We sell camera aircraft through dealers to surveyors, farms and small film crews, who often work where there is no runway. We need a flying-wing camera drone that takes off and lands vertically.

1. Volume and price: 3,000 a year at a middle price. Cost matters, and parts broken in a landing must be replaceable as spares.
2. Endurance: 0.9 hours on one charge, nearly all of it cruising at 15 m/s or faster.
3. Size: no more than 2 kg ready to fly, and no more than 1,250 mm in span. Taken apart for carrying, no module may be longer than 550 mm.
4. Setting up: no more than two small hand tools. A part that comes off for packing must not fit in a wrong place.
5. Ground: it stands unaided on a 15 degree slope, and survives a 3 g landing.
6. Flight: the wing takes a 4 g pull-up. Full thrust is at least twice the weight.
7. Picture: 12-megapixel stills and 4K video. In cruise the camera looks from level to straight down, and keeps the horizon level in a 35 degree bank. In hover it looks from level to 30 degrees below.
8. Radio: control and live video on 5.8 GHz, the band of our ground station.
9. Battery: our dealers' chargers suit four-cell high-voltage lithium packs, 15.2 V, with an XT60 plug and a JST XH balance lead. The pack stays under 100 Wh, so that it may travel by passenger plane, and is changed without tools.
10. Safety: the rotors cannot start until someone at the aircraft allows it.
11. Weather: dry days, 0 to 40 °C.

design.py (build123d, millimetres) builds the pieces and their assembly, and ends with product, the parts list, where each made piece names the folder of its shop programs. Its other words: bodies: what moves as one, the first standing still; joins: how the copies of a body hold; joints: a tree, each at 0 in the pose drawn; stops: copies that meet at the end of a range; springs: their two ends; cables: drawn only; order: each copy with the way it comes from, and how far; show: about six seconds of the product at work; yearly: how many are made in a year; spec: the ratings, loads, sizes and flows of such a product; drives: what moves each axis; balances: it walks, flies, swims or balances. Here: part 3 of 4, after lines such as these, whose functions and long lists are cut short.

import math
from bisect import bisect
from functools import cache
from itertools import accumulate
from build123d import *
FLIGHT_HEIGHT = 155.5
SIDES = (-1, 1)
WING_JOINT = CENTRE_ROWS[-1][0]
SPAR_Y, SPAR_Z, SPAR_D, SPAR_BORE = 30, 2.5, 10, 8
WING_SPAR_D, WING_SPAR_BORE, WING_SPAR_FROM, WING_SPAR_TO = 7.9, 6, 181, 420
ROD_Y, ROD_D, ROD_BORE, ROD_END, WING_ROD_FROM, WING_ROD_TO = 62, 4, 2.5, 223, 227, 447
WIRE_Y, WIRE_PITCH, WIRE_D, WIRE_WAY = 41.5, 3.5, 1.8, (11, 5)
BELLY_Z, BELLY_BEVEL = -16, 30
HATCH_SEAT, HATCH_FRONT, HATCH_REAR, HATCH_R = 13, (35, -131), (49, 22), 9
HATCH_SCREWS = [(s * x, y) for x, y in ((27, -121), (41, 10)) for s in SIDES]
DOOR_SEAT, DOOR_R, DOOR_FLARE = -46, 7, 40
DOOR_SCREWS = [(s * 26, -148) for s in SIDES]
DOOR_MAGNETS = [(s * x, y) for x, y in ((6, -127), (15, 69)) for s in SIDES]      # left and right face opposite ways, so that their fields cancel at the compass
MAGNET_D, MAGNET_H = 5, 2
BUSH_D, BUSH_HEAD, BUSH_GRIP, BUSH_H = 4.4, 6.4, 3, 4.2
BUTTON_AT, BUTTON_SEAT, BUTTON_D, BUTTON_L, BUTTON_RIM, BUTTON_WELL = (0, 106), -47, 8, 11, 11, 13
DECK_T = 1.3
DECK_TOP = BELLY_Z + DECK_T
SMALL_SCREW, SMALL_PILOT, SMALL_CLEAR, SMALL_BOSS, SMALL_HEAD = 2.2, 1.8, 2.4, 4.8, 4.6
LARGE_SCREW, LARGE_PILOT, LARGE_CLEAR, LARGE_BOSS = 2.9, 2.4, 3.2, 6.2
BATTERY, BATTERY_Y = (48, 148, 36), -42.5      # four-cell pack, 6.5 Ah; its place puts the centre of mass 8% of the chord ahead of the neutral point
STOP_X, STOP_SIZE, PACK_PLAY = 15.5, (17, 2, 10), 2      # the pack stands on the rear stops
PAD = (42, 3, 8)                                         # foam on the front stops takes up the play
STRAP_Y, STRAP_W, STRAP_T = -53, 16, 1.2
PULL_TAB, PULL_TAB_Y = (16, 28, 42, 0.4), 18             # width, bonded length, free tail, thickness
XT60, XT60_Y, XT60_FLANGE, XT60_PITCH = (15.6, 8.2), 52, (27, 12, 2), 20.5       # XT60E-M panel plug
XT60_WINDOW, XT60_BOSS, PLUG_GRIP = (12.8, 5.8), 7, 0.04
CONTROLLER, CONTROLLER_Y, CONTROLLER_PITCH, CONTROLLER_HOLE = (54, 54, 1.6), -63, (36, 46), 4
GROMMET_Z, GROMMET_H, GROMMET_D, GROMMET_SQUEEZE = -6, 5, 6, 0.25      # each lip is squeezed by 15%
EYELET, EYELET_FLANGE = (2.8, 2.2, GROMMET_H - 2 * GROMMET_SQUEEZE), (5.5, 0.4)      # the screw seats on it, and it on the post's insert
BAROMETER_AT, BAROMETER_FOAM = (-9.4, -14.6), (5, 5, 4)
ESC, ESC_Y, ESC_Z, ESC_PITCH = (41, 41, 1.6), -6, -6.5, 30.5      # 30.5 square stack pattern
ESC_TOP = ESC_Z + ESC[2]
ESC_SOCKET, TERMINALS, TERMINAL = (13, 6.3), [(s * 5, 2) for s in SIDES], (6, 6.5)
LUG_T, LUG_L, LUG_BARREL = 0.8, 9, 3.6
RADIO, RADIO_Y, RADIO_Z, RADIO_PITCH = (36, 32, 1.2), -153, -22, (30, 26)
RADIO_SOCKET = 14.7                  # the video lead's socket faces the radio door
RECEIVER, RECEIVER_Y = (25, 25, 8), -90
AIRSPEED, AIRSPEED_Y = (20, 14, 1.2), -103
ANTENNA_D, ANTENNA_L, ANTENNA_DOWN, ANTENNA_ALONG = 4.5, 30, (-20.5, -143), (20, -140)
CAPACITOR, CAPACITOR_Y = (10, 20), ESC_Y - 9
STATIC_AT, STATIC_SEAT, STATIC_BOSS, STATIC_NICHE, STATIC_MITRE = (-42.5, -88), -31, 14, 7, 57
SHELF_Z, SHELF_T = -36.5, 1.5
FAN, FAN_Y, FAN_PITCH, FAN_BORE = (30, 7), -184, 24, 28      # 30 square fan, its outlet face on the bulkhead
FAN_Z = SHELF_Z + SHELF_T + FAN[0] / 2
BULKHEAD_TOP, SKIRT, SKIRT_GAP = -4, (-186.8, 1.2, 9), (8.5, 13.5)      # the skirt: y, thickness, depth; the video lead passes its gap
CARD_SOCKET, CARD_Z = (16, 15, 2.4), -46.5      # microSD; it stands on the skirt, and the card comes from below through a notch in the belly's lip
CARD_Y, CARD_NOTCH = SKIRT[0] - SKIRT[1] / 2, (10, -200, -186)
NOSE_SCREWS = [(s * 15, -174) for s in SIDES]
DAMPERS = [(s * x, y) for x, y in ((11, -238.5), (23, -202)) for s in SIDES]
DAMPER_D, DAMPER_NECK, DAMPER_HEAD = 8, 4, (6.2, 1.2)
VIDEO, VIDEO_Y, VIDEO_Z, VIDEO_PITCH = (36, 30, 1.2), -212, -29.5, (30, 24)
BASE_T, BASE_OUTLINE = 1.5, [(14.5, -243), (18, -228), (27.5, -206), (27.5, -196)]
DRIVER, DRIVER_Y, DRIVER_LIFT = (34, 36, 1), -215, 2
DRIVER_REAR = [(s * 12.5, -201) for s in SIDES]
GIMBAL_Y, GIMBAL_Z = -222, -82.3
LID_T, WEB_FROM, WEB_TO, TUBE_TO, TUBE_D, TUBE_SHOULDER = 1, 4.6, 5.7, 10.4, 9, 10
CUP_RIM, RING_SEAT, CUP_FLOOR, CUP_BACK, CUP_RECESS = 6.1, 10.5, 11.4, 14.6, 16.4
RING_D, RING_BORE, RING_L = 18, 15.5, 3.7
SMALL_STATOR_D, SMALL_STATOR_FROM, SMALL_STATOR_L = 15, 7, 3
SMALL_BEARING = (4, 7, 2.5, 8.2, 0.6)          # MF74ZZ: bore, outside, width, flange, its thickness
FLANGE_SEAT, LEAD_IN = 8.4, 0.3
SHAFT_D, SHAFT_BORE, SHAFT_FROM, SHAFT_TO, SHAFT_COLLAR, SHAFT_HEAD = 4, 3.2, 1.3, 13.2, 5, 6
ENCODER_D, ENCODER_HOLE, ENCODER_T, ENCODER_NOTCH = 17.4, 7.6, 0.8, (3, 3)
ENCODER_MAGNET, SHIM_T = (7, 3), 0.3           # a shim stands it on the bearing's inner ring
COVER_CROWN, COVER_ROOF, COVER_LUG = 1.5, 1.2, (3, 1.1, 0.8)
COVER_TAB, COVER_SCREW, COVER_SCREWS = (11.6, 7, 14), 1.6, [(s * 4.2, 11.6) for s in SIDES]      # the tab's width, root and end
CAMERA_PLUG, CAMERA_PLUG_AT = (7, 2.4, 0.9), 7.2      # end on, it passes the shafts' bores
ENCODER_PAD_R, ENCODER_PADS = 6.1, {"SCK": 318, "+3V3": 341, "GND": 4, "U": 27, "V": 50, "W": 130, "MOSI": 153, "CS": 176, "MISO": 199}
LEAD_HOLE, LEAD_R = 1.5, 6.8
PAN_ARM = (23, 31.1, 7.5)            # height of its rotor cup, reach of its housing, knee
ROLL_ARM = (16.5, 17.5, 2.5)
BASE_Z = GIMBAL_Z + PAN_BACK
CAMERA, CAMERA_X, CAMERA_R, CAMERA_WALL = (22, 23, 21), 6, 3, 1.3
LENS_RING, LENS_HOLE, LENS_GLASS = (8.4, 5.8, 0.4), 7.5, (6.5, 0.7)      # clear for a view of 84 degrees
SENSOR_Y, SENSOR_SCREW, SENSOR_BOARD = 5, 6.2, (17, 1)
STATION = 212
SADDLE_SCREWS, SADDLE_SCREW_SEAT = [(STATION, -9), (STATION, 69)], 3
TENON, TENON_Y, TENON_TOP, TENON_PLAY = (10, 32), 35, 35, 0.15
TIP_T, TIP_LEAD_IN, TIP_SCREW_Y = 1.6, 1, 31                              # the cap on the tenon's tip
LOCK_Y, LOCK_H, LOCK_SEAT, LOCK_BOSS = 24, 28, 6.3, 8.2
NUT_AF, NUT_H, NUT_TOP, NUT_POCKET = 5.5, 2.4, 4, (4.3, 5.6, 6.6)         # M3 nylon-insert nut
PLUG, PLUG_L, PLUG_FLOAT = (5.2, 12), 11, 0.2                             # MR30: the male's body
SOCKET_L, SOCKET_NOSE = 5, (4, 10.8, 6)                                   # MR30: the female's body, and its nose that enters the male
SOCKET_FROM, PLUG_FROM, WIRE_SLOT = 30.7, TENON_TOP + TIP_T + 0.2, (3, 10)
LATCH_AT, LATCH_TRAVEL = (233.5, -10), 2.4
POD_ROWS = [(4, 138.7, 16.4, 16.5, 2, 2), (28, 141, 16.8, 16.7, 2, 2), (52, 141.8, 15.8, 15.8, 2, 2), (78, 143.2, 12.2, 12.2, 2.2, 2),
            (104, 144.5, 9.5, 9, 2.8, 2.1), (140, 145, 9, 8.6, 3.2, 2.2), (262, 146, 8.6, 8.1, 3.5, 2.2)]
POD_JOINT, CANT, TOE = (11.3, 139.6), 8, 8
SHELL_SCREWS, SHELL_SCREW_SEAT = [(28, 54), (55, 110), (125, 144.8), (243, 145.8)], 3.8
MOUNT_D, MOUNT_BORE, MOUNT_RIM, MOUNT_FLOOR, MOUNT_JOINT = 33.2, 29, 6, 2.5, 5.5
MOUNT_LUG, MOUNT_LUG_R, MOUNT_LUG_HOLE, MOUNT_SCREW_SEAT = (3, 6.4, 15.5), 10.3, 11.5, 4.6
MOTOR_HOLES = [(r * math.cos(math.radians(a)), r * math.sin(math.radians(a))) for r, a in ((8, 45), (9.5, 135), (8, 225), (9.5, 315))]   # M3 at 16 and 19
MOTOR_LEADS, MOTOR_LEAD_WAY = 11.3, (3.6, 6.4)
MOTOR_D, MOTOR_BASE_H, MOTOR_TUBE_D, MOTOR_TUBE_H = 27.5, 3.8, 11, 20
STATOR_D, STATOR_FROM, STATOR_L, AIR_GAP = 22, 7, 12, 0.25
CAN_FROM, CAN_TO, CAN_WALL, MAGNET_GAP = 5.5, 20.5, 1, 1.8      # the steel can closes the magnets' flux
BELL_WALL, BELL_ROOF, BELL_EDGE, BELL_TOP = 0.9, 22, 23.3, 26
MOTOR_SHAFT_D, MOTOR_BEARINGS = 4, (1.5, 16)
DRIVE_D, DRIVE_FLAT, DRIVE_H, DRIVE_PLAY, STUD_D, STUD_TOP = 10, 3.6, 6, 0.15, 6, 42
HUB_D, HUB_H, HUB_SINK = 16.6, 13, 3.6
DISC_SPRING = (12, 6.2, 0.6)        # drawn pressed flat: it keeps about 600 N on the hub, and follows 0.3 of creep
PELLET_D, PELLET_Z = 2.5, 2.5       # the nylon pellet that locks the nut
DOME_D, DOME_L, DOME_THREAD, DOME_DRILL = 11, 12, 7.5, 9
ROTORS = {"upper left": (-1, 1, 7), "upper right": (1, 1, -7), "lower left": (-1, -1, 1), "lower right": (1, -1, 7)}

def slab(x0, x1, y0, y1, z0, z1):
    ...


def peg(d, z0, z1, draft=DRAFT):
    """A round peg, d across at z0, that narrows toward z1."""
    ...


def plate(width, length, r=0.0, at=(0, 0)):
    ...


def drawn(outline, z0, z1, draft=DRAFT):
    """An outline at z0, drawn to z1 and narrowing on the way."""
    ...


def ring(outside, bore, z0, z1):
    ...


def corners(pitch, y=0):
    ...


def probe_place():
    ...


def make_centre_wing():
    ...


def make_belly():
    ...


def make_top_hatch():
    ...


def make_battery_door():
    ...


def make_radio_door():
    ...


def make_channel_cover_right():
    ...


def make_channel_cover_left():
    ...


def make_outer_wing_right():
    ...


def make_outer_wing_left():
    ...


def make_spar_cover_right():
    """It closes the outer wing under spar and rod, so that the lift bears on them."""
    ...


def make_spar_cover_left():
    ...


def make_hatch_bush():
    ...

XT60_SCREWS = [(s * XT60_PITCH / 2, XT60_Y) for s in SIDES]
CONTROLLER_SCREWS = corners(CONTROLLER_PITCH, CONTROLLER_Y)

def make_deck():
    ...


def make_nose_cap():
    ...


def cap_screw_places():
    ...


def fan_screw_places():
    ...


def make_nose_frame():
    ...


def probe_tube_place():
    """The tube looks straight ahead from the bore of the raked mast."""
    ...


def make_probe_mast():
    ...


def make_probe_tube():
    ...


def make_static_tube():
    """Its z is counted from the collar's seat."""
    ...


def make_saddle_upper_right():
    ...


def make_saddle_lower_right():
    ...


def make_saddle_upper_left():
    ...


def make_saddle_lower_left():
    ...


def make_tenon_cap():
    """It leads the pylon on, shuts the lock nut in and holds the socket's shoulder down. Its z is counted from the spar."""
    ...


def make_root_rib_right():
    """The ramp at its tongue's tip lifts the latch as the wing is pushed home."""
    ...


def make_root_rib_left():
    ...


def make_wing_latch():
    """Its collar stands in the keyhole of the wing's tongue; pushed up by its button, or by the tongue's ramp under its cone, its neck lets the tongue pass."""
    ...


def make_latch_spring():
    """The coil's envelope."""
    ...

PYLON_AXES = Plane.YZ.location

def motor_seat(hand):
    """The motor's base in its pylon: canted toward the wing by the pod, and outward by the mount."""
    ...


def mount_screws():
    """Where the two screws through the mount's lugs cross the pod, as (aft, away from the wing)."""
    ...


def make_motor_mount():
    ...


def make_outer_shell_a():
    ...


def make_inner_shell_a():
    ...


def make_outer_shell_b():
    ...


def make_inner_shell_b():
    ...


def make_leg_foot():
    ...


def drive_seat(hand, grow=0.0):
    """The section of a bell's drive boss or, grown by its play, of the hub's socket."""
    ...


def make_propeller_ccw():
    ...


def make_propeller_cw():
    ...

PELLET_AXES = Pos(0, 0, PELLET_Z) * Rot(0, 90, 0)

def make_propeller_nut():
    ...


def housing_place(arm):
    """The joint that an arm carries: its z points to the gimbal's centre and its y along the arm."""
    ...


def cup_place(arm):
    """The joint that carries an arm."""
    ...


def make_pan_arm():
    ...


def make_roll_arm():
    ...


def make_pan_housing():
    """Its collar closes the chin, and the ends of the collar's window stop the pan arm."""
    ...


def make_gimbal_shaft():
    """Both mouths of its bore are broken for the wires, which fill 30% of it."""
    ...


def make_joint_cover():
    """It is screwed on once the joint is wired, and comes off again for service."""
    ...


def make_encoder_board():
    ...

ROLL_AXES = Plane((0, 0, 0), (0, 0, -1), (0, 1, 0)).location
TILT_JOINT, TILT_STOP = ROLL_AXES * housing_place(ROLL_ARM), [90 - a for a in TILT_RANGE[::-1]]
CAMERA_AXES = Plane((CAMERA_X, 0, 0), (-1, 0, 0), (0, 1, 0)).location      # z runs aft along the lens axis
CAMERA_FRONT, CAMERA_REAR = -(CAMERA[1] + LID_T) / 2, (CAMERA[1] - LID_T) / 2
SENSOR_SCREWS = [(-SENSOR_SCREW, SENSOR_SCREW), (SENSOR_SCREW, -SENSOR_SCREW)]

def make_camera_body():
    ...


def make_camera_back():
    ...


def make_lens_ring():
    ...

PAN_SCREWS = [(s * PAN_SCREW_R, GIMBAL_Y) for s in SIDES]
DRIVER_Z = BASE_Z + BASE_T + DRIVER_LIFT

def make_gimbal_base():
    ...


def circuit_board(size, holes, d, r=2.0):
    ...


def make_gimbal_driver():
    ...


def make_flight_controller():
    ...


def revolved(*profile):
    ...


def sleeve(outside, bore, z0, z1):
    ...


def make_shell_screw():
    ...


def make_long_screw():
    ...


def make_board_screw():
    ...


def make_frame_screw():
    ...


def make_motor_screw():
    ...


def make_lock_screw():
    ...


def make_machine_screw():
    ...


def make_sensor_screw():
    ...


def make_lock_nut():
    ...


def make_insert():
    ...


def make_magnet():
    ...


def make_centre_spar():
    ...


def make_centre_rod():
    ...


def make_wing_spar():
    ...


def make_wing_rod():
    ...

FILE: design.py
def make_motor_base():
    lower, upper = MOTOR_BEARINGS
    with BuildPart() as base:
        add(revolved((4.5, 0), (MOTOR_D / 2 - 1, 0), (MOTOR_D / 2, 1), (MOTOR_D / 2, MOTOR_BASE_H), (MOTOR_TUBE_D / 2, MOTOR_BASE_H), (MOTOR_TUBE_D / 2, MOTOR_TUBE_H),
                     (4.5, MOTOR_TUBE_H), (4.5, upper), (3.8, upper), (3.8, lower + 4), (4.5, lower + 4)))
        with BuildSketch():
            with Locations(*MOTOR_HOLES):
                Circle(1.5)
            with PolarLocations(MOTOR_LEADS - 0.4, 4):
                RectangleRounded(MOTOR_LEAD_WAY[0] + 0.2, MOTOR_LEAD_WAY[1], 1.2)
        extrude(amount=MOTOR_BASE_H, mode=Mode.SUBTRACT)
    return base.part


def laminations(d, bore, teeth, tooth, z, length):
    with BuildPart() as stack:
        with BuildSketch(Plane.XY.offset(z)):
            Circle(d / 2)
            Circle(d / 2 - 0.6, mode=Mode.SUBTRACT)
            with PolarLocations(d / 2, teeth, 180 / teeth):
                Rectangle(3, 1.2, mode=Mode.SUBTRACT)
            with PolarLocations(d / 4, teeth):
                Rectangle(d / 2 - 0.6, tooth)
            Circle(bore / 2 + 0.7)
            Circle(bore / 2, mode=Mode.SUBTRACT)
        extrude(amount=length)
    return stack.part


def coils(d, bore, teeth, z, length, turns):
    inner, outer = bore / 2 + 0.9, d / 2 - 1
    with BuildPart() as copper:
        with BuildSketch(Plane.XY.offset(z - turns)):
            with PolarLocations(0, teeth):
                share = 0.85 * math.pi / teeth
                Polygon((inner, -share * inner), (outer, -share * outer), (outer, share * outer), (inner, share * inner), align=None)
        extrude(amount=length + 2 * turns)
        add(ring(2 * inner + 1, 2 * inner - 0.4, z - turns + 0.1, z - 0.2))
    return copper.part


def make_motor_stator():
    return laminations(STATOR_D, MOTOR_TUBE_D, 12, 1.5, STATOR_FROM, STATOR_L)


def make_motor_winding():
    with BuildPart() as winding:
        add(coils(STATOR_D, MOTOR_TUBE_D, 12, STATOR_FROM, STATOR_L, 2.2))
        add(make_motor_stator(), mode=Mode.SUBTRACT)
    return winding.part


def magnet_ring(outside, bore, poles, z, length, steel):
    with BuildPart() as magnets:
        with BuildSketch(Plane.XY.offset(z)):
            Circle(outside / 2)
            Circle(bore / 2, mode=Mode.SUBTRACT)
            with PolarLocations(outside / 2 - steel - 1.5, poles):
                Rectangle(3, bore / 25, mode=Mode.SUBTRACT)
        extrude(amount=length)
    return magnets.part

def make_motor_magnets():
    with BuildPart() as rotor:
        with BuildSketch(Plane.XY.offset(STATOR_FROM)):
            Circle(MOTOR_D / 2)
            Circle(STATOR_D / 2 + AIR_GAP, mode=Mode.SUBTRACT)
            with PolarLocations((MOTOR_D - CAN_WALL) / 2, 14):
                Rectangle(3, MAGNET_GAP, align=(Align.MAX, Align.CENTER), mode=Mode.SUBTRACT)
        extrude(amount=STATOR_L)
        add(ring(MOTOR_D, MOTOR_D - 2 * CAN_WALL, CAN_FROM, CAN_TO))
    return rotor.part


def make_motor_bell(hand):
    """Its spigot sits in the can, down to the magnets."""
    r, shaft, clip = MOTOR_D / 2, MOTOR_SHAFT_D / 2, MOTOR_BEARINGS[0]
    spigot, end = r - CAN_WALL, STATOR_FROM + STATOR_L
    with BuildPart() as bell:
        add(revolved((0, 0.1), (shaft, 0.1), (shaft, clip - 0.65), (1.6, clip - 0.65), (1.6, clip), (shaft, clip), (shaft, MOTOR_TUBE_H), (2.7, MOTOR_TUBE_H),
                     (2.7, MOTOR_TUBE_H + 0.8), (4, MOTOR_TUBE_H + 0.8), (5, BELL_TOP - 2), (spigot - BELL_WALL, BELL_ROOF), (spigot - BELL_WALL, end),
                     (spigot, end), (spigot, CAN_TO), (r, CAN_TO),
                     (r, BELL_EDGE - 0.6), (r - 0.6, BELL_EDGE), (HUB_D / 2, BELL_TOP - 0.6), (HUB_D / 2, BELL_TOP), (STUD_D / 2, BELL_TOP),
                     (STUD_D / 2, STUD_TOP - 0.5), (STUD_D / 2 - 0.5, STUD_TOP), (0, STUD_TOP)))
        extrude(Pos(0, 0, BELL_TOP) * drive_seat(hand), amount=DRIVE_H)
        chamfer(bell.faces().filter_by_position(Axis.Z, BELL_TOP + DRIVE_H - 0.1, BELL_TOP + DRIVE_H + 0.1)[0].outer_wire().edges(), LEAD_IN)
        with BuildSketch(Plane.XY.offset(BELL_ROOF - 0.5)):
            Circle(r - 1.2)
            Circle(HUB_D / 2 + 0.8, mode=Mode.SUBTRACT)
            with PolarLocations(r / 2, 6, 20):
                Rectangle(r, 3.6, mode=Mode.SUBTRACT)
        extrude(amount=5, mode=Mode.SUBTRACT)
    return bell.part


def make_motor_bearing_outer():
    return revolved((3.7, 0), (4.5, 0), (4.5, 4), (3.7, 4), (3.7, 3.7), (2.85, 3.7), (2.85, 0.3), (3.7, 0.3))


def make_motor_bearing_inner():
    return sleeve(5.6, MOTOR_SHAFT_D, 0, 4)


def make_motor_circlip():
    with BuildPart() as clip:
        with BuildSketch():
            Circle(3.5)
            Circle(1.6, mode=Mode.SUBTRACT)
            Rectangle(4, 2.7, align=(Align.MIN, Align.CENTER), mode=Mode.SUBTRACT)
        extrude(amount=0.6)
    return clip.part


def make_gimbal_stator():
    with BuildPart() as stator:
        add(laminations(SMALL_STATOR_D, TUBE_D, 9, 1.2, SMALL_STATOR_FROM, SMALL_STATOR_L))
        add(coils(SMALL_STATOR_D + 0.5, TUBE_D, 9, SMALL_STATOR_FROM, SMALL_STATOR_L, 0.9))
    return stator.part


def make_gimbal_magnet_ring():
    return magnet_ring(RING_D, RING_BORE, 12, RING_SEAT - RING_L, RING_L, 0.5)


def make_gimbal_bearing_outer():
    _, d, wide, flange, lip = SMALL_BEARING
    land, shield = d / 2 - 0.4, SHAFT_COLLAR / 2 + 0.05
    return revolved((land, 0), (flange / 2, 0), (flange / 2, lip), (d / 2, lip), (d / 2, wide), (land, wide), (land, wide - 0.2), (shield, wide - 0.2), (shield, 0.2), (land, 0.2))


def make_gimbal_bearing_inner():
    return sleeve(SHAFT_COLLAR, SMALL_BEARING[0], 0, SMALL_BEARING[2])


def make_encoder_magnet():
    return sleeve(ENCODER_MAGNET[0], SHAFT_D + 0.04, WEB_FROM - SHIM_T - ENCODER_MAGNET[1], WEB_FROM - SHIM_T)


def make_magnet_shim():
    return sleeve(SHAFT_COLLAR, SHAFT_D + 0.04, WEB_FROM - SHIM_T, WEB_FROM)


def make_camera_module():
    side, thick = SENSOR_BOARD
    with BuildPart() as module:
        with BuildSketch(Plane.XY.offset(SENSOR_Y)):
            RectangleRounded(side, side, 2)
            with Locations(*SENSOR_SCREWS):
                Circle(0.9, mode=Mode.SUBTRACT)
        extrude(amount=thick)
        with BuildSketch(Plane.XY.offset(SENSOR_Y + thick)):
            Rectangle(3, 3)
        extrude(amount=0.9)
        with BuildSketch(Plane.XY.offset(SENSOR_Y)):
            with Locations((CAMERA_PLUG_AT, 0)):
                Rectangle(*CAMERA_PLUG[:2], rotation=90)
        extrude(amount=-CAMERA_PLUG[2])
        front = CAMERA_FRONT + CAMERA_WALL + 0.3
        add(revolved((0, front + 0.6), (2, front + 0.6), (2.8, front), (4.4, front), (4.4, -1), (5.8, -1), (5.8, SENSOR_Y), (0, SENSOR_Y)))
    return module.part


def make_lens_window():
    return sleeve(LENS_GLASS[0], 0, 0, LENS_GLASS[1])


def make_damper():
    """A hollow ball with a neck and a head for each of its two plates."""
    high, (head, lip), neck, r = SHELF_Z - BASE_Z - BASE_T, DAMPER_HEAD, DAMPER_NECK / 2, DAMPER_D / 2
    with BuildPart() as damper:
        with BuildSketch(Plane.XZ):
            with BuildLine():
                Polyline((1, high), (1, high + SHELF_T + lip), (head / 2 - 0.8, high + SHELF_T + lip), (head / 2, high + SHELF_T), (neck, high + SHELF_T), (neck, high), (head / 2, high))
                ThreePointArc((head / 2, high), (r, high / 2), (head / 2, 0))
                Polyline((head / 2, 0), (neck, 0), (neck, -BASE_T), (head / 2, -BASE_T), (head / 2 - 0.8, -BASE_T - lip), (1, -BASE_T - lip), (1, 0))
                ThreePointArc((1, 0), (r - 1, high / 2), (1, high))
            make_face()
        revolve(axis=Axis.Z)
    return damper.part


GROMMET_LIP = (GROMMET_H - CONTROLLER[2]) / 2


def make_grommet():
    r, neck, bore = GROMMET_D / 2, CONTROLLER_HOLE / 2, EYELET[0] / 2
    return revolved((bore, 0), (r - 0.4, 0), (r - 0.4, GROMMET_LIP), (neck, GROMMET_LIP), (neck, GROMMET_H - GROMMET_LIP), (r - 0.4, GROMMET_H - GROMMET_LIP),
                    (r - 0.8, GROMMET_H), (bore, GROMMET_H))


def make_eyelet():
    (outside, bore, long), (flange, thick) = EYELET, EYELET_FLANGE
    return revolved((bore / 2, 0), (outside / 2, 0), (outside / 2, long), (flange / 2, long), (flange / 2, long + thick), (bore / 2, long + thick))


def populated(size, holes, d, *parts):
    """A bought board with its larger parts: x, y, width, length, height (below the board if negative)."""
    with BuildPart() as board:
        add(circuit_board(size, holes, d))
        for x, y, width, length, high in parts:
            with BuildSketch(Plane.XY.offset(size[2] if high > 0 else 0)):
                with Locations((x, y)):
                    Rectangle(width, length)
            extrude(amount=high)
    return board.part


def motor_sockets():
    """On the speed controller's top, in the order of the rotors."""
    return [Pos(side * ESC_SOCKET[0], level * ESC_SOCKET[1], ESC[2]) for side, level, _ in ROTORS.values()]


def make_speed_controller():
    """Four MR30 sockets for the motors, and two M3 terminals for the battery, with a wall between them."""
    switches = [(s * x, y, 3.3, 3.3, h) for s in SIDES for x, h in ((18, 1), (18, -1), (13, -1)) for y in (-7, 0, 7)]
    chips = [(s * 5, t * 6, 5, 5, -1) for s in SIDES for t in SIDES]
    side, high = TERMINAL
    terminals = [(*place, side, side, high) for place in TERMINALS] + [(0, TERMINALS[0][1] + 2, 1.5, 12, high + 4)]
    with BuildPart() as controller:
        add(populated(ESC, corners((ESC_PITCH, ESC_PITCH)), LARGE_CLEAR, *switches, *chips, *terminals, (0, -17.5, 9, 4, 4.2), (0, 14, 6.3, 3.2, 1)))
        with Locations(*TERMINALS):
            add(peg(3, ESC[2], ESC[2] + high, 0), mode=Mode.SUBTRACT)
        with Locations(*motor_sockets()):
            add(make_pylon_socket())
    return controller.part


def make_ring_lug():
    with BuildPart() as lug:
        with BuildSketch():
            Circle(TERMINAL[0] / 2)
            Rectangle(LUG_BARREL - 0.6, LUG_L, align=(Align.CENTER, Align.MIN))
            Circle(LARGE_CLEAR / 2, mode=Mode.SUBTRACT)
        extrude(amount=LUG_T)
        with BuildSketch(Plane.XZ.offset(-LUG_L)):
            with Locations((0, LUG_BARREL / 2 + 0.1)):
                Circle(LUG_BARREL / 2)
        extrude(amount=LUG_L / 2)
    return lug.part


def make_fan():
    (side, thick), hub = FAN, 14
    with BuildPart() as fan:
        with BuildSketch():
            RectangleRounded(side, side, 2.5)
            Circle(FAN_BORE / 2, mode=Mode.SUBTRACT)
            with GridLocations(FAN_PITCH, FAN_PITCH, 2, 2):
                Circle(LARGE_PILOT / 2, mode=Mode.SUBTRACT)
            Circle(hub / 2)
        extrude(amount=thick)
        with PolarLocations(0, 2, 45, 180):
            Box(side, 1.4, 1, align=(Align.CENTER, Align.CENTER, Align.MIN))
        with PolarLocations(0, 7):
            add(Pos(0, 0, thick / 2 + 0.6) * Rot(35, 0, 0) * slab(hub / 2 - 1, FAN_BORE / 2 - 0.8, -3, 3, -0.3, 0.3))
    return fan.part


def make_safety_button():
    r, rim = BUTTON_D / 2, BUTTON_RIM / 2
    return revolved((0, -3), (r - 0.5, -3), (r - 0.5, -1.2), (rim, -1.2), (rim, 0), (r, 0), (r, BUTTON_L), (0, BUTTON_L))


def make_barometer_foam():
    with BuildPart() as foam:
        Box(*BAROMETER_FOAM, align=(Align.CENTER, Align.CENTER, Align.MIN))
    return foam.part


def make_disc_spring():
    return sleeve(*DISC_SPRING[:2], 0, DISC_SPRING[2])


def make_locking_pellet():
    """It stands 0.4 into the thread, and the stud presses its turns into it; drawn to the thread's major diameter."""
    return sleeve(PELLET_D + 0.1, 0, STUD_D / 2, DOME_D / 2 - 0.2)


def make_radio():
    fins = [(x, 0, 1.2, 28, -11) for x in range(-10, 11, 4)]
    return populated(RADIO, corners(RADIO_PITCH), SMALL_CLEAR, (0, 0, 23, 28, -4.5), *fins, (-4, 3, 8, 4, 4.2), (4, 5, 2.6, 2.6, 1.5), (4, -3, 2.6, 2.6, 1.5),
                     (RADIO_SOCKET, 0, 4, 10, -3))


def make_video_board():
    fins = [(x, -2, 1.2, 20, 12) for x in range(-10, 11, 4)]
    return populated(VIDEO, corners(VIDEO_PITCH), SMALL_CLEAR, (0, -2, 23, 20, 4.5), *fins, (5, 12.5, 8, 4, 3), (-4, 12.5, 6, 4, 3), (-10, 12.5, 4, 4, 3),
                     (0, -8, *CAMERA_PLUG[:2], -CAMERA_PLUG[2]))


def make_card_socket():
    with BuildPart() as socket:
        Box(*CARD_SOCKET, align=(Align.CENTER, Align.CENTER, Align.MAX))
        add(slab(-5.7, 5.7, -5, CARD_SOCKET[1], -2, -1), mode=Mode.SUBTRACT)
    return socket.part


def make_receiver():
    with BuildPart() as receiver:
        add(populated((*RECEIVER[:2], 1.2), [(s * 10, -10) for s in SIDES], 2, (0, 0, 16, 16, -2.8), (0, 10.5, 8, 3.6, -2.8)).moved(Pos(0, 0, 2.8)))
        with BuildSketch(Plane.XY.offset(4)):
            RectangleRounded(RECEIVER[0] - 0.5, RECEIVER[1] - 0.5, 3)
        extrude(amount=RECEIVER[2] - 4)
    return receiver.part


def make_airspeed_sensor():
    with BuildPart() as sensor:
        add(populated(AIRSPEED, [(s * 8, -5) for s in SIDES], 2, (0, -1, 10, 10, 8), (-7.5, 3, 4, 6, 4.2)))
        with Locations(*[Plane((x, -6, 6), z_dir=(0, -1, 0)) for x in (-2.5, 2.5)]):
            add(ring(3, 1.4, 0, 5))
    return sensor.part


def make_antenna():
    return revolved((0, 0), (1.2, 0), (ANTENNA_D / 2, 2), (ANTENNA_D / 2, ANTENNA_L - 1), (1.2, ANTENNA_L), (0, ANTENNA_L))


def make_capacitor():
    return sleeve(CAPACITOR[0], 0, 0, CAPACITOR[1])


def make_battery():
    with BuildPart() as pack:
        Box(*BATTERY, align=(Align.CENTER, Align.CENTER, Align.MAX))
        fillet(pack.edges().filter_by(Axis.Y), 3)
        # the JST XH socket for the charger's balance lead, let into the rear face
        add(slab(-6.5, 6.5, BATTERY[1] / 2 - 6, BATTERY[1] / 2, -22, -17.5), mode=Mode.SUBTRACT)
    return pack.part


def make_battery_pull_tab():
    """Bonded to the pack's side; its tail lies folded under the pack."""
    wide, bonded, tail, thick = PULL_TAB
    x, z = BATTERY[0] / 2, -BATTERY[2]
    with BuildPart() as tab:
        with BuildSketch(Plane.XZ):
            Polygon((x, z + bonded), (x, z), (x - tail, z), (x - tail, z - thick), (x + thick, z - thick), (x + thick, z + bonded), align=None)
        extrude(amount=wide / 2, both=True)
    return tab.part


def make_battery_pad():
    with BuildPart() as pad:
        Box(*PAD, align=(Align.CENTER, Align.MIN, Align.MAX))
    return pad.part


def make_battery_strap():
    with BuildPart() as strap:
        with BuildSketch(Plane.XZ):
            with Locations((0, (DECK_T - BATTERY[2]) / 2)):
                RectangleRounded(BATTERY[0] + 2 * STRAP_T, BATTERY[2] + DECK_T + 2 * STRAP_T, 0.6 + STRAP_T)
                RectangleRounded(BATTERY[0], BATTERY[2] + DECK_T, 0.6, mode=Mode.SUBTRACT)
        extrude(amount=STRAP_W / 2, both=True)
    return strap.part


def keyed(width, thick):
    """A plug's section, with two corners cut so that it mates one way only."""
    with BuildSketch() as section:
        Rectangle(width, thick)
        chamfer(section.vertices().group_by(Axis.X)[-1], thick / 4)
    return section.face()


def make_battery_socket():
    with BuildPart() as socket:
        add(drawn(plate(*XT60), -11, 0, 0))
        add(drawn(plate(*XT60_FLANGE[:2], 3), -XT60_FLANGE[2], 0, 0))
        with GridLocations(XT60_PITCH, 1, 2, 1):
            add(peg(2.6, -XT60_FLANGE[2], 0, 0), mode=Mode.SUBTRACT)
        add(drawn(keyed(XT60[0] - 2, XT60[1] - 2), -11, -3.5, 0), mode=Mode.SUBTRACT)
        with Locations((-3.6, 0), (3.6, 0)):
            add(peg(4, 0, DECK_T + 7.5, 0))
    return socket.part


def make_battery_plug():
    with BuildPart() as plug:
        add(drawn(keyed(*XT60), -19, -11, 0))
        add(drawn(keyed(XT60[0] - 2 + PLUG_GRIP, XT60[1] - 2 + PLUG_GRIP), -11, -4, 0))
    return plug.part


def phase_pins():
    return [(0, k * WIRE_PITCH) for k in (-1, 0, 1)]


def socket_nose(grow=0.0):
    return Rot(0, 0, 90) * keyed(SOCKET_NOSE[1] + grow, SOCKET_NOSE[0] + grow)


def make_pylon_socket():
    with BuildPart() as socket:
        add(drawn(plate(*PLUG, 0.8), 0, SOCKET_L, 0))
        add(drawn(socket_nose(), SOCKET_L, SOCKET_L + SOCKET_NOSE[2], 0))
        with Locations(*phase_pins()):
            add(peg(2, SOCKET_L, SOCKET_L + SOCKET_NOSE[2], 0), mode=Mode.SUBTRACT)
    return socket.part


def make_pylon_plug():
    deep = SOCKET_NOSE[2] + 0.2
    with BuildPart() as plug:
        add(drawn(plate(*PLUG, 0.8), 0, PLUG_L, 0))
        add(drawn(socket_nose(0.1), 0, deep, 0), mode=Mode.SUBTRACT)
        with Locations(*phase_pins()):
            add(peg(2 + PLUG_GRIP, 0.6, deep, 0))
    return plug.part


# ---------------------------------------------------------------- where the pieces stand

FLIGHT = Pos(0, 0, FLIGHT_HEIGHT)
OVER = Rot(0, 180, 0)
PYLONS = [FLIGHT * Pos(side * STATION, 0, SPAR_Z) * Rot(0, 90 - 90 * level, 0) for side, level, _ in ROTORS.values()]
HANDS = [side * level for side, level, _ in ROTORS.values()]
PYLONS_A, PYLONS_B = [[pylon for pylon, hand in zip(PYLONS, HANDS) if hand == h] for h in (1, -1)]
MOTORS = [pylon * motor_seat(hand) for pylon, hand in zip(PYLONS, HANDS)]
BELLS = [motor * Rot(0, 0, turn) for motor, (_, _, turn) in zip(MOTORS, ROTORS.values())]
BELLS_A, BELLS_B = [[bell for bell, hand in zip(BELLS, HANDS) if hand == h] for h in (1, -1)]
GIMBAL = FLIGHT * Pos(0, GIMBAL_Y, GIMBAL_Z)
JOINTS = [GIMBAL * cup_place(PAN_ARM), GIMBAL * housing_place(PAN_ARM), GIMBAL * TILT_JOINT]
LENS = GIMBAL * CAMERA_AXES
BEARING_SEATS = [Pos(0, 0, WEB_FROM), Pos(0, 0, TUBE_TO + SMALL_BEARING[4]) * OVER]
ENCODER_SEAT = Pos(0, 0, WEB_FROM) * OVER
LATCHES = [FLIGHT * Pos(side * LATCH_AT[0], LATCH_AT[1], SPAR_Z) for side in SIDES]
BUSHES = [FLIGHT * Pos(*at, HATCH_SEAT) for at in HATCH_SCREWS] + [FLIGHT * Pos(*at, DOOR_SEAT) * OVER for at in DOOR_SCREWS]
CONTROLLER_POSTS = [FLIGHT * Pos(*at, GROMMET_Z) for at in CONTROLLER_SCREWS]
CONTROLLER_Z = GROMMET_Z - GROMMET_SQUEEZE + GROMMET_LIP
SPRING_SEAT = BELL_TOP + HUB_H - HUB_SINK
NUT_SEAT = SPRING_SEAT + DISC_SPRING[2]
ESC_PLACE = FLIGHT * Pos(0, ESC_Y, ESC_Z)
MOTOR_PLUGS = [ESC_PLACE * place * Pos(0, 0, SOCKET_L) for place in motor_sockets()]
LUGS = [ESC_PLACE * Pos(*place, ESC[2] + TERMINAL[1]) for place in TERMINALS]


def spanwise(x, y, side=1):
    return FLIGHT * Pos(side * x, y, SPAR_Z) * Rot(0, side * 90, 0)


def shell_screw_places(spots, seat):
    return [pylon * Pos(-hand * seat, *at) * Rot(0, -hand * 90, 0) for pylon, hand in zip(PYLONS, HANDS) for at in spots]


def lock_place(pylon, hand, out):
    return pylon * Pos(hand * out, LOCK_Y, LOCK_H) * Rot(0, hand * 90, 0)


if __name__ == "__main__":
    shell_screw, board_screw, frame_screw = make_shell_screw(), make_board_screw(), make_frame_screw()
    long_screw, machine_screw, magnet = make_long_screw(), make_machine_screw(), make_magnet()
    dome, antenna = make_propeller_nut(), make_antenna()

    def placed(piece, places):
        return [place * piece for place in places]

    assembly = Compound(children=[
        FLIGHT * make_centre_wing(),  # Centre wing-1
        FLIGHT * make_belly(),  # Belly-1
        FLIGHT * make_top_hatch(),  # Top hatch-1
        FLIGHT * make_battery_door(),  # Battery door-1
        FLIGHT * make_radio_door(),  # Radio door-1
        FLIGHT * make_channel_cover_left(),  # Channel cover left-1
        FLIGHT * make_channel_cover_right(),  # Channel cover right-1
        FLIGHT * make_outer_wing_left(),  # Outer wing left-1
        FLIGHT * make_outer_wing_right(),  # Outer wing right-1
        FLIGHT * make_spar_cover_left(),  # Spar cover left-1
        FLIGHT * make_spar_cover_right(),  # Spar cover right-1
        FLIGHT * make_deck(),  # Deck-1
        spanwise(0.5 - WING_JOINT, SPAR_Y) * make_centre_spar(),  # Centre spar-1
        spanwise(-ROD_END, ROD_Y) * make_centre_rod(),  # Centre rod-1
        *placed(make_wing_spar(), [spanwise(WING_SPAR_FROM, SPAR_Y, side) for side in SIDES]),  # Wing spar
        *placed(make_wing_rod(), [spanwise(WING_ROD_FROM, ROD_Y, side) for side in SIDES]),  # Wing rod
        FLIGHT * make_root_rib_left(),  # Root rib left-1
        FLIGHT * make_root_rib_right(),  # Root rib right-1
        FLIGHT * make_saddle_upper_left(),  # Saddle upper left-1
        FLIGHT * make_saddle_upper_right(),  # Saddle upper right-1
        FLIGHT * make_saddle_lower_left(),  # Saddle lower left-1
        FLIGHT * make_saddle_lower_right(),  # Saddle lower right-1
        *placed(shell_screw, [FLIGHT * Pos(side * x, y, SPAR_Z - SADDLE_SCREW_SEAT) * OVER for side in SIDES for x, y in SADDLE_SCREWS]),  # Saddle screw
        *placed(make_wing_latch(), LATCHES),  # Wing latch
        *placed(make_latch_spring(), LATCHES),  # Latch spring
        *placed(make_hatch_bush(), BUSHES),  # Hatch bush
        *placed(make_insert(), BUSHES + CONTROLLER_POSTS),  # Insert
        *placed(machine_screw, [bush * Pos(0, 0, BUSH_H) for bush in BUSHES]),  # Hatch screw
        *placed(magnet, [FLIGHT * Pos(*at, z) for z in (DOOR_SEAT, DOOR_SEAT - MAGNET_H) for at in DOOR_MAGNETS]),  # Door magnet
        FLIGHT * probe_place() * make_probe_mast(),  # Probe mast-1
        FLIGHT * probe_place() * probe_tube_place() * Pos(0, 0, 0.8) * make_probe_tube(),  # Probe tube-1
        FLIGHT * Pos(*STATIC_AT, STATIC_SEAT) * make_static_tube(),  # Static tube-1
        FLIGHT * Pos(*BUTTON_AT, BUTTON_SEAT) * make_safety_button(),  # Safety button-1

        *placed(make_outer_shell_a(), [pylon * PYLON_AXES for pylon in PYLONS_A]),  # Pylon outer shell A
        *placed(make_inner_shell_a(), [pylon * PYLON_AXES for pylon in PYLONS_A]),  # Pylon inner shell A
        *placed(make_outer_shell_b(), [pylon * PYLON_AXES for pylon in PYLONS_B]),  # Pylon outer shell B
        *placed(make_inner_shell_b(), [pylon * PYLON_AXES for pylon in PYLONS_B]),  # Pylon inner shell B
        *placed(shell_screw, shell_screw_places(SHELL_SCREWS, SHELL_SCREW_SEAT)),  # Shell screw
        *placed(long_screw, shell_screw_places(mount_screws(), MOUNT_SCREW_SEAT)),  # Mount screw
        *placed(make_leg_foot(), [pylon * Plane((0, *POD_ROWS[-1][:2]), (0, 0, 1), (0, 1, 0)).location for pylon in PYLONS]),  # Leg foot
        *placed(make_pylon_socket(), [pylon * Pos(0, WIRE_Y, SOCKET_FROM) for pylon in PYLONS]),  # Pylon socket
        *placed(make_pylon_plug(), [pylon * Pos(0, WIRE_Y, PLUG_FROM) for pylon in PYLONS]),  # Pylon plug
        *placed(make_tenon_cap(), PYLONS),  # Tenon cap
        *placed(board_screw, [pylon * Pos(0, TIP_SCREW_Y, TENON_TOP + TIP_T) for pylon in PYLONS]),  # Tenon cap screw
        *placed(make_lock_nut(), [lock_place(pylon, hand, NUT_POCKET[0] / 2) * OVER for pylon, hand in zip(PYLONS, HANDS)]),  # Lock nut
        *placed(make_lock_screw(), [lock_place(pylon, hand, LOCK_SEAT) for pylon, hand in zip(PYLONS, HANDS)]),  # Lock screw
        *placed(make_motor_mount(), MOTORS),  # Motor mount
        *placed(make_motor_screw(), [motor * Pos(*at, -MOUNT_FLOOR) * OVER for motor in MOTORS for at in MOTOR_HOLES]),  # Motor screw with thread lock
        *placed(make_motor_base(), MOTORS),  # Motor base
        *placed(make_motor_stator(), MOTORS),  # Motor stator
        *placed(make_motor_winding(), MOTORS),  # Motor winding
        *placed(make_motor_bearing_outer(), [motor * Pos(0, 0, z) for motor in MOTORS for z in MOTOR_BEARINGS]),  # Motor bearing outer ring
        *placed(make_motor_bearing_inner(), [motor * Pos(0, 0, z) for motor in MOTORS for z in MOTOR_BEARINGS]),  # Motor bearing inner ring
        *placed(make_motor_circlip(), [motor * Pos(0, 0, MOTOR_BEARINGS[0] - 0.6) for motor in MOTORS]),  # Motor circlip
        *placed(make_motor_magnets(), BELLS),  # Motor magnet ring
        *placed(make_motor_bell(1), BELLS_A),  # Motor bell CCW
        *placed(make_motor_bell(-1), BELLS_B),  # Motor bell CW
        *placed(make_propeller_ccw(), [place * Pos(0, 0, BELL_TOP) for place in BELLS_A]),  # Propeller CCW
        *placed(make_propeller_cw(), [place * Pos(0, 0, BELL_TOP) for place in BELLS_B]),  # Propeller CW
        *placed(dome, [place * Pos(0, 0, NUT_SEAT) for place in BELLS_A]),  # Propeller nut bright
        *placed(dome, [place * Pos(0, 0, NUT_SEAT) for place in BELLS_B]),  # Propeller nut black
        *placed(make_locking_pellet(), [place * Pos(0, 0, NUT_SEAT) * PELLET_AXES for place in BELLS]),  # Locking pellet
        *placed(make_disc_spring(), [place * Pos(0, 0, SPRING_SEAT) for place in BELLS]),  # Hub washer

        FLIGHT * Pos(0, CONTROLLER_Y, CONTROLLER_Z) * make_flight_controller(),  # Flight controller-1
        *placed(make_grommet(), [post * Pos(0, 0, -GROMMET_SQUEEZE) for post in CONTROLLER_POSTS]),  # Grommet
        *placed(make_eyelet(), CONTROLLER_POSTS),  # Grommet sleeve
        *placed(machine_screw, [post * Pos(0, 0, EYELET[2] + EYELET_FLANGE[1]) for post in CONTROLLER_POSTS]),  # Controller screw with nylon patch
        FLIGHT * Pos(BAROMETER_AT[0], CONTROLLER_Y + BAROMETER_AT[1], CONTROLLER_Z + CONTROLLER[2]) * make_barometer_foam(),  # Barometer foam-1
        ESC_PLACE * make_speed_controller(),  # Speed controller-1
        *placed(frame_screw, [FLIGHT * Pos(*at, ESC_TOP) for at in corners((ESC_PITCH, ESC_PITCH), ESC_Y)]),  # Speed controller screw
        FLIGHT * Pos(0, CAPACITOR_Y, ESC_TOP) * make_capacitor(),  # Bulk capacitor-1
        *placed(make_pylon_plug(), MOTOR_PLUGS),  # Motor plug
        *placed(make_ring_lug(), LUGS),  # Ring lug
        *placed(make_motor_screw(), [lug * Pos(0, 0, LUG_T) for lug in LUGS]),  # Terminal screw with nylon patch
        FLIGHT * Pos(0, RADIO_Y, RADIO_Z - RADIO[2]) * make_radio(),  # Radio-1
        *placed(board_screw, [FLIGHT * Pos(*at, RADIO_Z - RADIO[2]) * OVER for at in corners(RADIO_PITCH, RADIO_Y)]),  # Radio screw
        FLIGHT * Pos(*ANTENNA_DOWN, DECK_TOP + 2.5) * OVER * antenna,  # Antenna-1
        FLIGHT * Pos(*ANTENNA_ALONG, DECK_TOP + ANTENNA_D / 2) * Rot(-90, 0, 0) * antenna,  # Antenna-2
        FLIGHT * Pos(0, RECEIVER_Y, HATCH_SEAT) * make_receiver(),  # Satellite receiver-1
        FLIGHT * Pos(0, AIRSPEED_Y, DECK_TOP) * make_airspeed_sensor(),  # Airspeed sensor-1
        FLIGHT * Pos(0, BATTERY_Y, BELLY_Z) * make_battery(),  # Battery-1
        FLIGHT * Pos(0, BATTERY_Y - BATTERY[1] / 2 - PACK_PLAY, BELLY_Z - 1) * make_battery_pad(),  # Battery pad-1
        FLIGHT * Pos(0, PULL_TAB_Y, BELLY_Z) * make_battery_pull_tab(),  # Battery pull tab-1
        FLIGHT * Pos(0, STRAP_Y, BELLY_Z) * make_battery_strap(),  # Battery strap-1
        FLIGHT * Pos(0, XT60_Y, BELLY_Z) * make_battery_socket(),  # Battery socket-1
        *placed(shell_screw, [FLIGHT * Pos(*at, BELLY_Z - XT60_FLANGE[2]) * OVER for at in XT60_SCREWS]),  # Socket screw
        FLIGHT * Pos(0, XT60_Y, BELLY_Z) * make_battery_plug(),  # Battery plug-1

        FLIGHT * make_nose_cap(),  # Nose cap-1
        FLIGHT * make_nose_frame(),  # Nose frame-1
        *placed(shell_screw, [FLIGHT * place for place in cap_screw_places()]),  # Cap screw
        *placed(frame_screw, [FLIGHT * Pos(*at, SHELF_Z) * OVER for at in NOSE_SCREWS]),  # Nose screw
        FLIGHT * Pos(0, FAN_Y, FAN_Z) * Rot(90, 0, 0) * make_fan(),  # Fan-1
        *placed(frame_screw, [FLIGHT * place for place in fan_screw_places()]),  # Fan screw
        FLIGHT * Pos(0, VIDEO_Y, VIDEO_Z) * make_video_board(),  # Video board-1
        *placed(board_screw, [FLIGHT * Pos(*at, VIDEO_Z + VIDEO[2]) for at in corners(VIDEO_PITCH, VIDEO_Y)]),  # Video board screw
        FLIGHT * Pos(0, CARD_Y, CARD_Z) * Rot(-90, 0, 0) * make_card_socket(),  # Card socket-1
        *placed(make_damper(), [FLIGHT * Pos(*at, BASE_Z + BASE_T) for at in DAMPERS]),  # Damper
        FLIGHT * make_gimbal_base(),  # Gimbal base-1
        FLIGHT * Pos(0, DRIVER_Y, DRIVER_Z) * make_gimbal_driver(),  # Gimbal driver-1
        *placed(board_screw, [FLIGHT * Pos(*at, DRIVER_Z + DRIVER[2]) for at in DRIVER_REAR]),  # Driver screw
        *placed(machine_screw, [FLIGHT * Pos(*at, DRIVER_Z + DRIVER[2]) for at in PAN_SCREWS]),  # Pan screw with nylon patch

        JOINTS[0] * make_pan_housing(),  # Pan housing-1
        GIMBAL * make_pan_arm(),  # Pan arm-1
        GIMBAL * ROLL_AXES * make_roll_arm(),  # Roll arm-1
        GIMBAL * make_camera_body(),  # Camera body-1
        *placed(make_gimbal_stator(), JOINTS),  # Gimbal stator
        *placed(make_gimbal_magnet_ring(), JOINTS),  # Gimbal rotor
        *placed(make_gimbal_shaft(), JOINTS),  # Gimbal shaft
        *placed(make_gimbal_bearing_outer(), [joint * seat for joint in JOINTS for seat in BEARING_SEATS]),  # Gimbal bearing outer ring
        *placed(make_gimbal_bearing_inner(), [joint * seat for joint in JOINTS for seat in BEARING_SEATS]),  # Gimbal bearing inner ring
        *placed(make_encoder_magnet(), JOINTS),  # Encoder magnet
        *placed(make_magnet_shim(), JOINTS),  # Magnet shim
        *placed(make_encoder_board(), [joint * ENCODER_SEAT for joint in JOINTS]),  # Encoder board
        *placed(make_joint_cover(), JOINTS[1:]),  # Joint cover
        *placed(make_sensor_screw(), [joint * Pos(at) * OVER for joint in JOINTS[1:] for at in COVER_SCREWS]),  # Cover screw with nylon patch
        LENS * make_camera_module(),  # Camera module-1
        *placed(make_sensor_screw(), [LENS * Pos(*at, SENSOR_Y + SENSOR_BOARD[1]) for at in SENSOR_SCREWS]),  # Sensor screw with thread lock
        LENS * Pos(0, 0, CAMERA_FRONT) * make_lens_ring(),  # Lens ring-1
        LENS * Pos(0, 0, CAMERA_FRONT + CAMERA_WALL - LENS_GLASS[1]) * make_lens_window(),  # Lens window-1
        LENS * Pos(0, 0, CAMERA_REAR) * make_camera_back(),  # Camera back-1
    ])


# ---------------------------------------------------------------- the product

FOAM_GREY, PYLON_GREY, CAP_BLACK, BLACK = "#b2b3b5 plastic", "#6f7174 plastic", "#363739 plastic", "#1d1d1f plastic"
GIMBAL_BLACK, ANODISED = "#252527 paint", "#343436 paint"
MOTOR = "brushless outrunner motor 2212, 980 rpm/V, 15.2 V 20 A"
SMALL_MOTOR = "frameless brushless gimbal motor 1503, 12 V 0.5 A"
SMALL_BALLS = "flanged ball bearing MF74ZZ 4 x 7 x 2.5"
UP, DOWN, AHEAD, AFT = [0, 0, 1], [0, 0, -1], [0, -1, 0], [0, 1, 0]
SIDE_NAMES = {-1: "left", 1: "right"}
GIMBAL_LINKS = ["airframe", "pan arm", "roll arm", "camera"]
GIMBAL_HOUSINGS = ["Pan housing-1", "Pan arm-1", "Roll arm-1", "Camera body-1"]


def at(place, *point):
    return [round(v, 3) for v in (place * Pos(*point)).position]


def way(place, *direction):
    return [round(v, 5) for v in (place * Pos(*direction)).position - place.position]


def copies(name, *numbers):
    return [f"{name}-{n}" for n in numbers]


def run(name, first, count):
    return copies(name, *range(first, first + count))


def put(names, come_from=None, travel=20, **more):
    return {"put": [names] if isinstance(names, str) else names, **({"from": come_from, "travel": travel} if come_from else {}), **more}


def made(name, material, finish, **more):
    return {name: {"folder": name.lower().replace(" ", "_"), "material": material, "finish": finish, **more}}


def bought(name, what, finish=None, grams=None, material=None, **more):
    given = {"finish": finish, "grams": grams, "material": material}
    return {name: {"bought": what, **{key: value for key, value in given.items() if value}, **more}}


def thread(d, pitch, start, end, male=False, hand=1):
    return {"male": male, "d": d, "pitch": pitch, "from": list(start), "to": list(end), **({"left": True} if hand < 0 else {})}


def handed(k, name):
    """The copy of a handed piece on rotor k."""
    return f"{name}-{HANDS[:k + 1].count(HANDS[k])}"


def shells(k):
    return [handed(k, f"Pylon {half} shell {'A' if HANDS[k] > 0 else 'B'}") for half in ("outer", "inner")]


def propeller(k):
    blades, nut = [handed(k, name) for name in (("Propeller CCW", "Propeller nut bright") if HANDS[k] > 0 else ("Propeller CW", "Propeller nut black"))]
    return [blades, f"Hub washer-{k + 1}", nut, f"Locking pellet-{k + 1}"]


def motor_fixed(k):
    return [f"Motor base-{k + 1}", f"Motor stator-{k + 1}", f"Motor winding-{k + 1}", *run("Motor bearing outer ring", 2 * k + 1, 2)]


def motor_turning(k):
    return [handed(k, "Motor bell CCW" if HANDS[k] > 0 else "Motor bell CW"), f"Motor magnet ring-{k + 1}", f"Motor circlip-{k + 1}", *run("Motor bearing inner ring", 2 * k + 1, 2)]


def joint_fixed(k):
    return [f"Gimbal stator-{k + 1}", f"Encoder board-{k + 1}", *run("Gimbal bearing outer ring", 2 * k + 1, 2)] + [f"Joint cover-{k}", *run("Cover screw with nylon patch", 2 * k - 1, 2)] * (k > 0)


def joint_turning(k):
    return [GIMBAL_HOUSINGS[k + 1], f"Gimbal rotor-{k + 1}", f"Gimbal shaft-{k + 1}", f"Encoder magnet-{k + 1}", f"Magnet shim-{k + 1}", *run("Gimbal bearing inner ring", 2 * k + 1, 2)]


def lead(d, finish, *stops):
    """A cable through corners, each a point or (body, point), rounded to three diameters or as far as its legs allow."""
    stops = [stop if isinstance(stop[0], str) else ("airframe", stop) for stop in stops]
    points = [Vector(point) for _, point in stops]
    legs = [b - a for a, b in zip(points, points[1:])]
    through = [(stops[0][0], points[0], legs[0])]
    for k in range(1, len(points) - 1):
        before, after = legs[k - 1], legs[k]
        room = min(before.length / (1 + (k > 1)), after.length / (1 + (k < len(legs) - 1)))
        back = min(3.1 * d * math.tan(math.radians(before.get_angle(after)) / 2), 0.98 * room)
        if back < 0.05:
            through.append((stops[k][0], points[k], after))
        else:
            through += [(stops[k][0], points[k] - before.normalized() * back, before), (stops[k][0], points[k] + after.normalized() * back, after)]
    through.append((stops[-1][0], points[-1], legs[-1]))
    return {"d": d, "finish": finish, "through": [[body, [round(v, 2) for v in point], [round(v, 3) for v in heading.normalized()]] for body, point, heading in through]}


def inside(d, finish, *points):
    return lead(d, finish, *[at(FLIGHT, *point) for point in points])


def phase_wires(k):
    """From a motor plug under the spar and along the wing to the saddle's socket, and from the pylon's plug to the winding."""
    (side, level, _), pylon, motor = list(ROTORS.values())[k], PYLONS[k], MOTORS[k]
    plug_top, lane_x, lane_z = ESC_TOP + SOCKET_L + PLUG_L, side * (25.4 - level * 1.2), SPAR_Z + level * 1.2
    for n, colour in zip((-1, 0, 1), ("red rubber", "yellow rubber", "black rubber")):
        x, pin, y, low = side * ESC_SOCKET[0], ESC_Y + level * ESC_SOCKET[1] - n * WIRE_PITCH, WIRE_Y + n * WIRE_PITCH, -5.7 - n * 1.9
        yield inside(WIRE_D, colour, (x, pin, plug_top), (x, pin, plug_top + 6), (lane_x, pin, plug_top + 6), (lane_x, pin, low), (lane_x, y, low),
                     (side * (42 - 2 * level), y, lane_z), (side * STATION, y, lane_z), (side * STATION, y, SPAR_Z + level * SOCKET_FROM))
        yield lead(WIRE_D, colour, at(pylon, 0, y, PLUG_FROM + PLUG_L), at(pylon, 0, y, 118), at(pylon, 0, y + 1, POD_JOINT[1] + 2 + 2 * n),
                   at(motor, MOTOR_LEADS - 0.2, HANDS[k] * 2 * n, -15), at(motor, MOTOR_LEADS - 0.2, HANDS[k] * 2 * n, MOTOR_BASE_H + 0.6))


def gimbal_bundle(d, finish, start, shafts, end):
    """Fine wires through the hollow shafts, and along the arms between them.

    For each shaft: their place in its bore where they enter and where they leave, and their lane on the arm that follows."""
    stops, crown = list(start), COVER_ROOF - COVER_CROWN + 0.65
    for k, (enter, leave, lane) in enumerate(shafts):
        fixed, turning = GIMBAL_LINKS[k:k + 2]
        stops.append((fixed, at(JOINTS[k], *enter, crown if k else -BASE_T - DRIVER_LIFT / 2)))
        if k < 2:
            place, arm, tucked = (GIMBAL, PAN_ARM, 0.2) if k == 0 else (GIMBAL * ROLL_AXES, ROLL_ARM, 0.55)
            room, window = (crown, 7) if k + 1 < len(shafts) else (LID_T + 0.6, 8.6)
            high, reach = arm[0] + 0.55, arm[1] - room
            stops += [(turning, at(place, *leave, arm[0] + tucked)), (turning, at(place, lane, reach - (high - window) / math.tan(math.radians(50)), high)),
                      (turning, at(place, lane, reach, window))]
        else:
            stops += [(turning, at(LENS, CAMERA_PLUG_AT, *leave)), (turning, at(LENS, CAMERA_PLUG_AT, lane, SENSOR_Y - CAMERA_PLUG[2]))]
    return lead(d, finish, *stops, *end)


def stator_leads(k):
    """From the three phase pads of a joint's encoder board through the housing's web to its winding."""
    pad_z = WEB_FROM - ENCODER_T - 0.2
    for x, phase in zip((-0.4, 0, 0.4), "UVW"):
        pad = Vector(-ENCODER_PAD_R, 0).rotate(Axis.Z, -ENCODER_PADS[phase])
        yield lead(0.3, "red rubber", *[(GIMBAL_LINKS[k], at(JOINTS[k], *point)) for point in ((pad.X, pad.Y, pad_z), (x, LEAD_R, pad_z - 0.3), (x, LEAD_R, WEB_TO + 0.5))])


# Sockets on the two made boards, in each board's own frame
CONTROLLER_SOCKETS = {"battery": (-8.3, 23.3), "speed controller": (3.5, 23), "radio": (-7, -23), "gimbal": (-23.5, -3), "receiver": (23.5, -12), "airspeed": (-18.5, -14),
                      "button": (23.9, 12)}
XT30_PITCH, XT30_H = 5, 10
DRIVER_SOCKETS = {"supply": (3.2, 14.4), "video": (-5.9, 14.4), "joints": (0, -13.2)}
SOCKET_TOP = CONTROLLER_Z + CONTROLLER[2] + 4.3


def socket(name, lift=0.0, aside=0.0):
    x, y = CONTROLLER_SOCKETS[name]
    return x + aside, y + CONTROLLER_Y, SOCKET_TOP + lift


def power_leads():
    """From the pack through its plug to the speed controller's terminals, and on to the flight controller's inlet."""
    inlet = XT30_H - 4.3
    for side, (x, y), colour in zip(SIDES, TERMINALS, ("black rubber", "red rubber")):
        cup, barrel, lug_end = side * 3.6, ESC_TOP + TERMINAL[1] + LUG_BARREL / 2 + 0.1, ESC_Y + y + LUG_L
        yield inside(3.4, colour, (cup, BATTERY_Y + BATTERY[1] / 2, -47), (cup, XT60_Y, -47), (cup, XT60_Y, BELLY_Z - 19))
        yield inside(3.4, colour, (x, lug_end, barrel), (x, lug_end + 4.5, barrel), (cup, lug_end + 16.5, -6), (cup, XT60_Y - 2, -9.1))
        pin, pad = side * XT30_PITCH / 2, (side * 1.9 - 8.5, ESC_Y - 16.5)
        yield inside(WIRE_D, colour, (*pad, ESC_TOP), (*pad, SOCKET_TOP + inlet + 7), socket("battery", inlet + 7, pin), socket("battery", inlet, pin))


def nose_leads():
    """They pass the shelf's window between video board and fan. The leads of many wires are flat."""
    supply, spur = DRIVER_SOCKETS["supply"][0], DRIVER_SOCKETS["video"][0]
    driver_rear, driver_z, video_rear, video_z = DRIVER_Y + DRIVER[1] / 2, DRIVER_Z + DRIVER[2] + 1.5, VIDEO_Y + 14.5, VIDEO_Z + 2.7
    beside, below = CONTROLLER_SOCKETS["gimbal"][0], DOOR_SEAT + 3
    return [
        inside(0.9, "yellow rubber", socket("gimbal"), socket("gimbal", 6), (beside, -100, SOCKET_TOP + 6), (beside + 1, -112, -5), (beside, -165, -5), (beside, -187, -11),
               (-17.5, -192.6, -17), (-17.5, -192.6, -33), (supply, -192.6, -33), (supply, -192.6, driver_z), (supply, driver_rear, driver_z)),
        inside(0.9, "red rubber", (-4, video_rear, video_z), (-4, -194, video_z), (spur, -194, driver_z), (spur, driver_rear, driver_z)),
        inside(0.8, "black rubber", (-14.4, FAN_Y - FAN[1], FAN_Z), (-14.4, -194.5, FAN_Z), (-10, -194.5, video_z), (-10, video_rear, video_z)),
        inside(1, "black rubber", (5, video_rear, video_z), (5, -194.2, video_z), (7.5, -194.2, below), (sum(SKIRT_GAP) / 2, SKIRT[0] - 2, below), (9, -174, below), (RADIO_SOCKET, RADIO_Y, below),
               (RADIO_SOCKET, RADIO_Y, RADIO_Z - RADIO[2] - 3)),
        inside(0.4, "orange rubber", (-1, CARD_Y - 1, CARD_Z + CARD_SOCKET[1] / 2), (-1, CARD_Y - 1, SHELF_Z - 1), (-1, -194.5, SHELF_Z - 1), (-1, -194.5, VIDEO_Z - 0.2),
               (-1, VIDEO_Y + VIDEO[1] / 2 - 1, VIDEO_Z - 0.2))]


def gimbal_leads():
    top, front, under = DRIVER_Z + DRIVER[2], DRIVER_Y - DRIVER[1] / 2, DRIVER_Z - DRIVER_LIFT / 2

    def from_driver(x):
        return [at(FLIGHT, x, y, z) for y, z in ((front + 1, top + 1), (front - 2.5, top + 1), (front - 2.5, under))]

    def to_pads(k, x):
        return [(GIMBAL_LINKS[k], at(JOINTS[k], x, 5, WEB_FROM - ENCODER_T - 0.5))]

    video = [at(FLIGHT, 0.4, y, z) for y, z in ((VIDEO_Y - 8, VIDEO_Z - CAMERA_PLUG[2]), (VIDEO_Y - 12, top + 2.9), (front - 5.5, top + 2.9), (front - 5.5, under))]
    return [
        *[wire for k in range(3) for wire in stator_leads(k)],
        lead(1.1, "orange rubber", *from_driver(-3.2), at(FLIGHT, -3.2, GIMBAL_Y + 3, under), *to_pads(0, 3.2)),
        gimbal_bundle(1.1, "orange rubber", from_driver(1.6), [((-0.72, 0.1), (0.72, 0.1), 1.55)], to_pads(1, 2.6)),
        gimbal_bundle(1.1, "yellow rubber", from_driver(-0.8), [((0.5, 0.2), (-0.5, 0.2), -0.8), ((-0.6, -0.5), (-0.6, -0.4), -0.8)], to_pads(2, -2.6)),
        gimbal_bundle(1.15, "black rubber", video, [((0, -0.9), (0, -0.9), 0.4), ((0.6, -0.5), (0.6, -0.4), 0.4), ((0.3, -0.5), (0.5, -0.3), 0.5)], []),
        gimbal_bundle(0.6, "white rubber", from_driver(-1.8), [((1.1, -0.55), (-1.1, -0.55), -1.75), ((-0.6, 0.5), (-0.6, 0.6), -1.75), ((-0.7, 0), (-0.7, 0), -1.5)], [])]
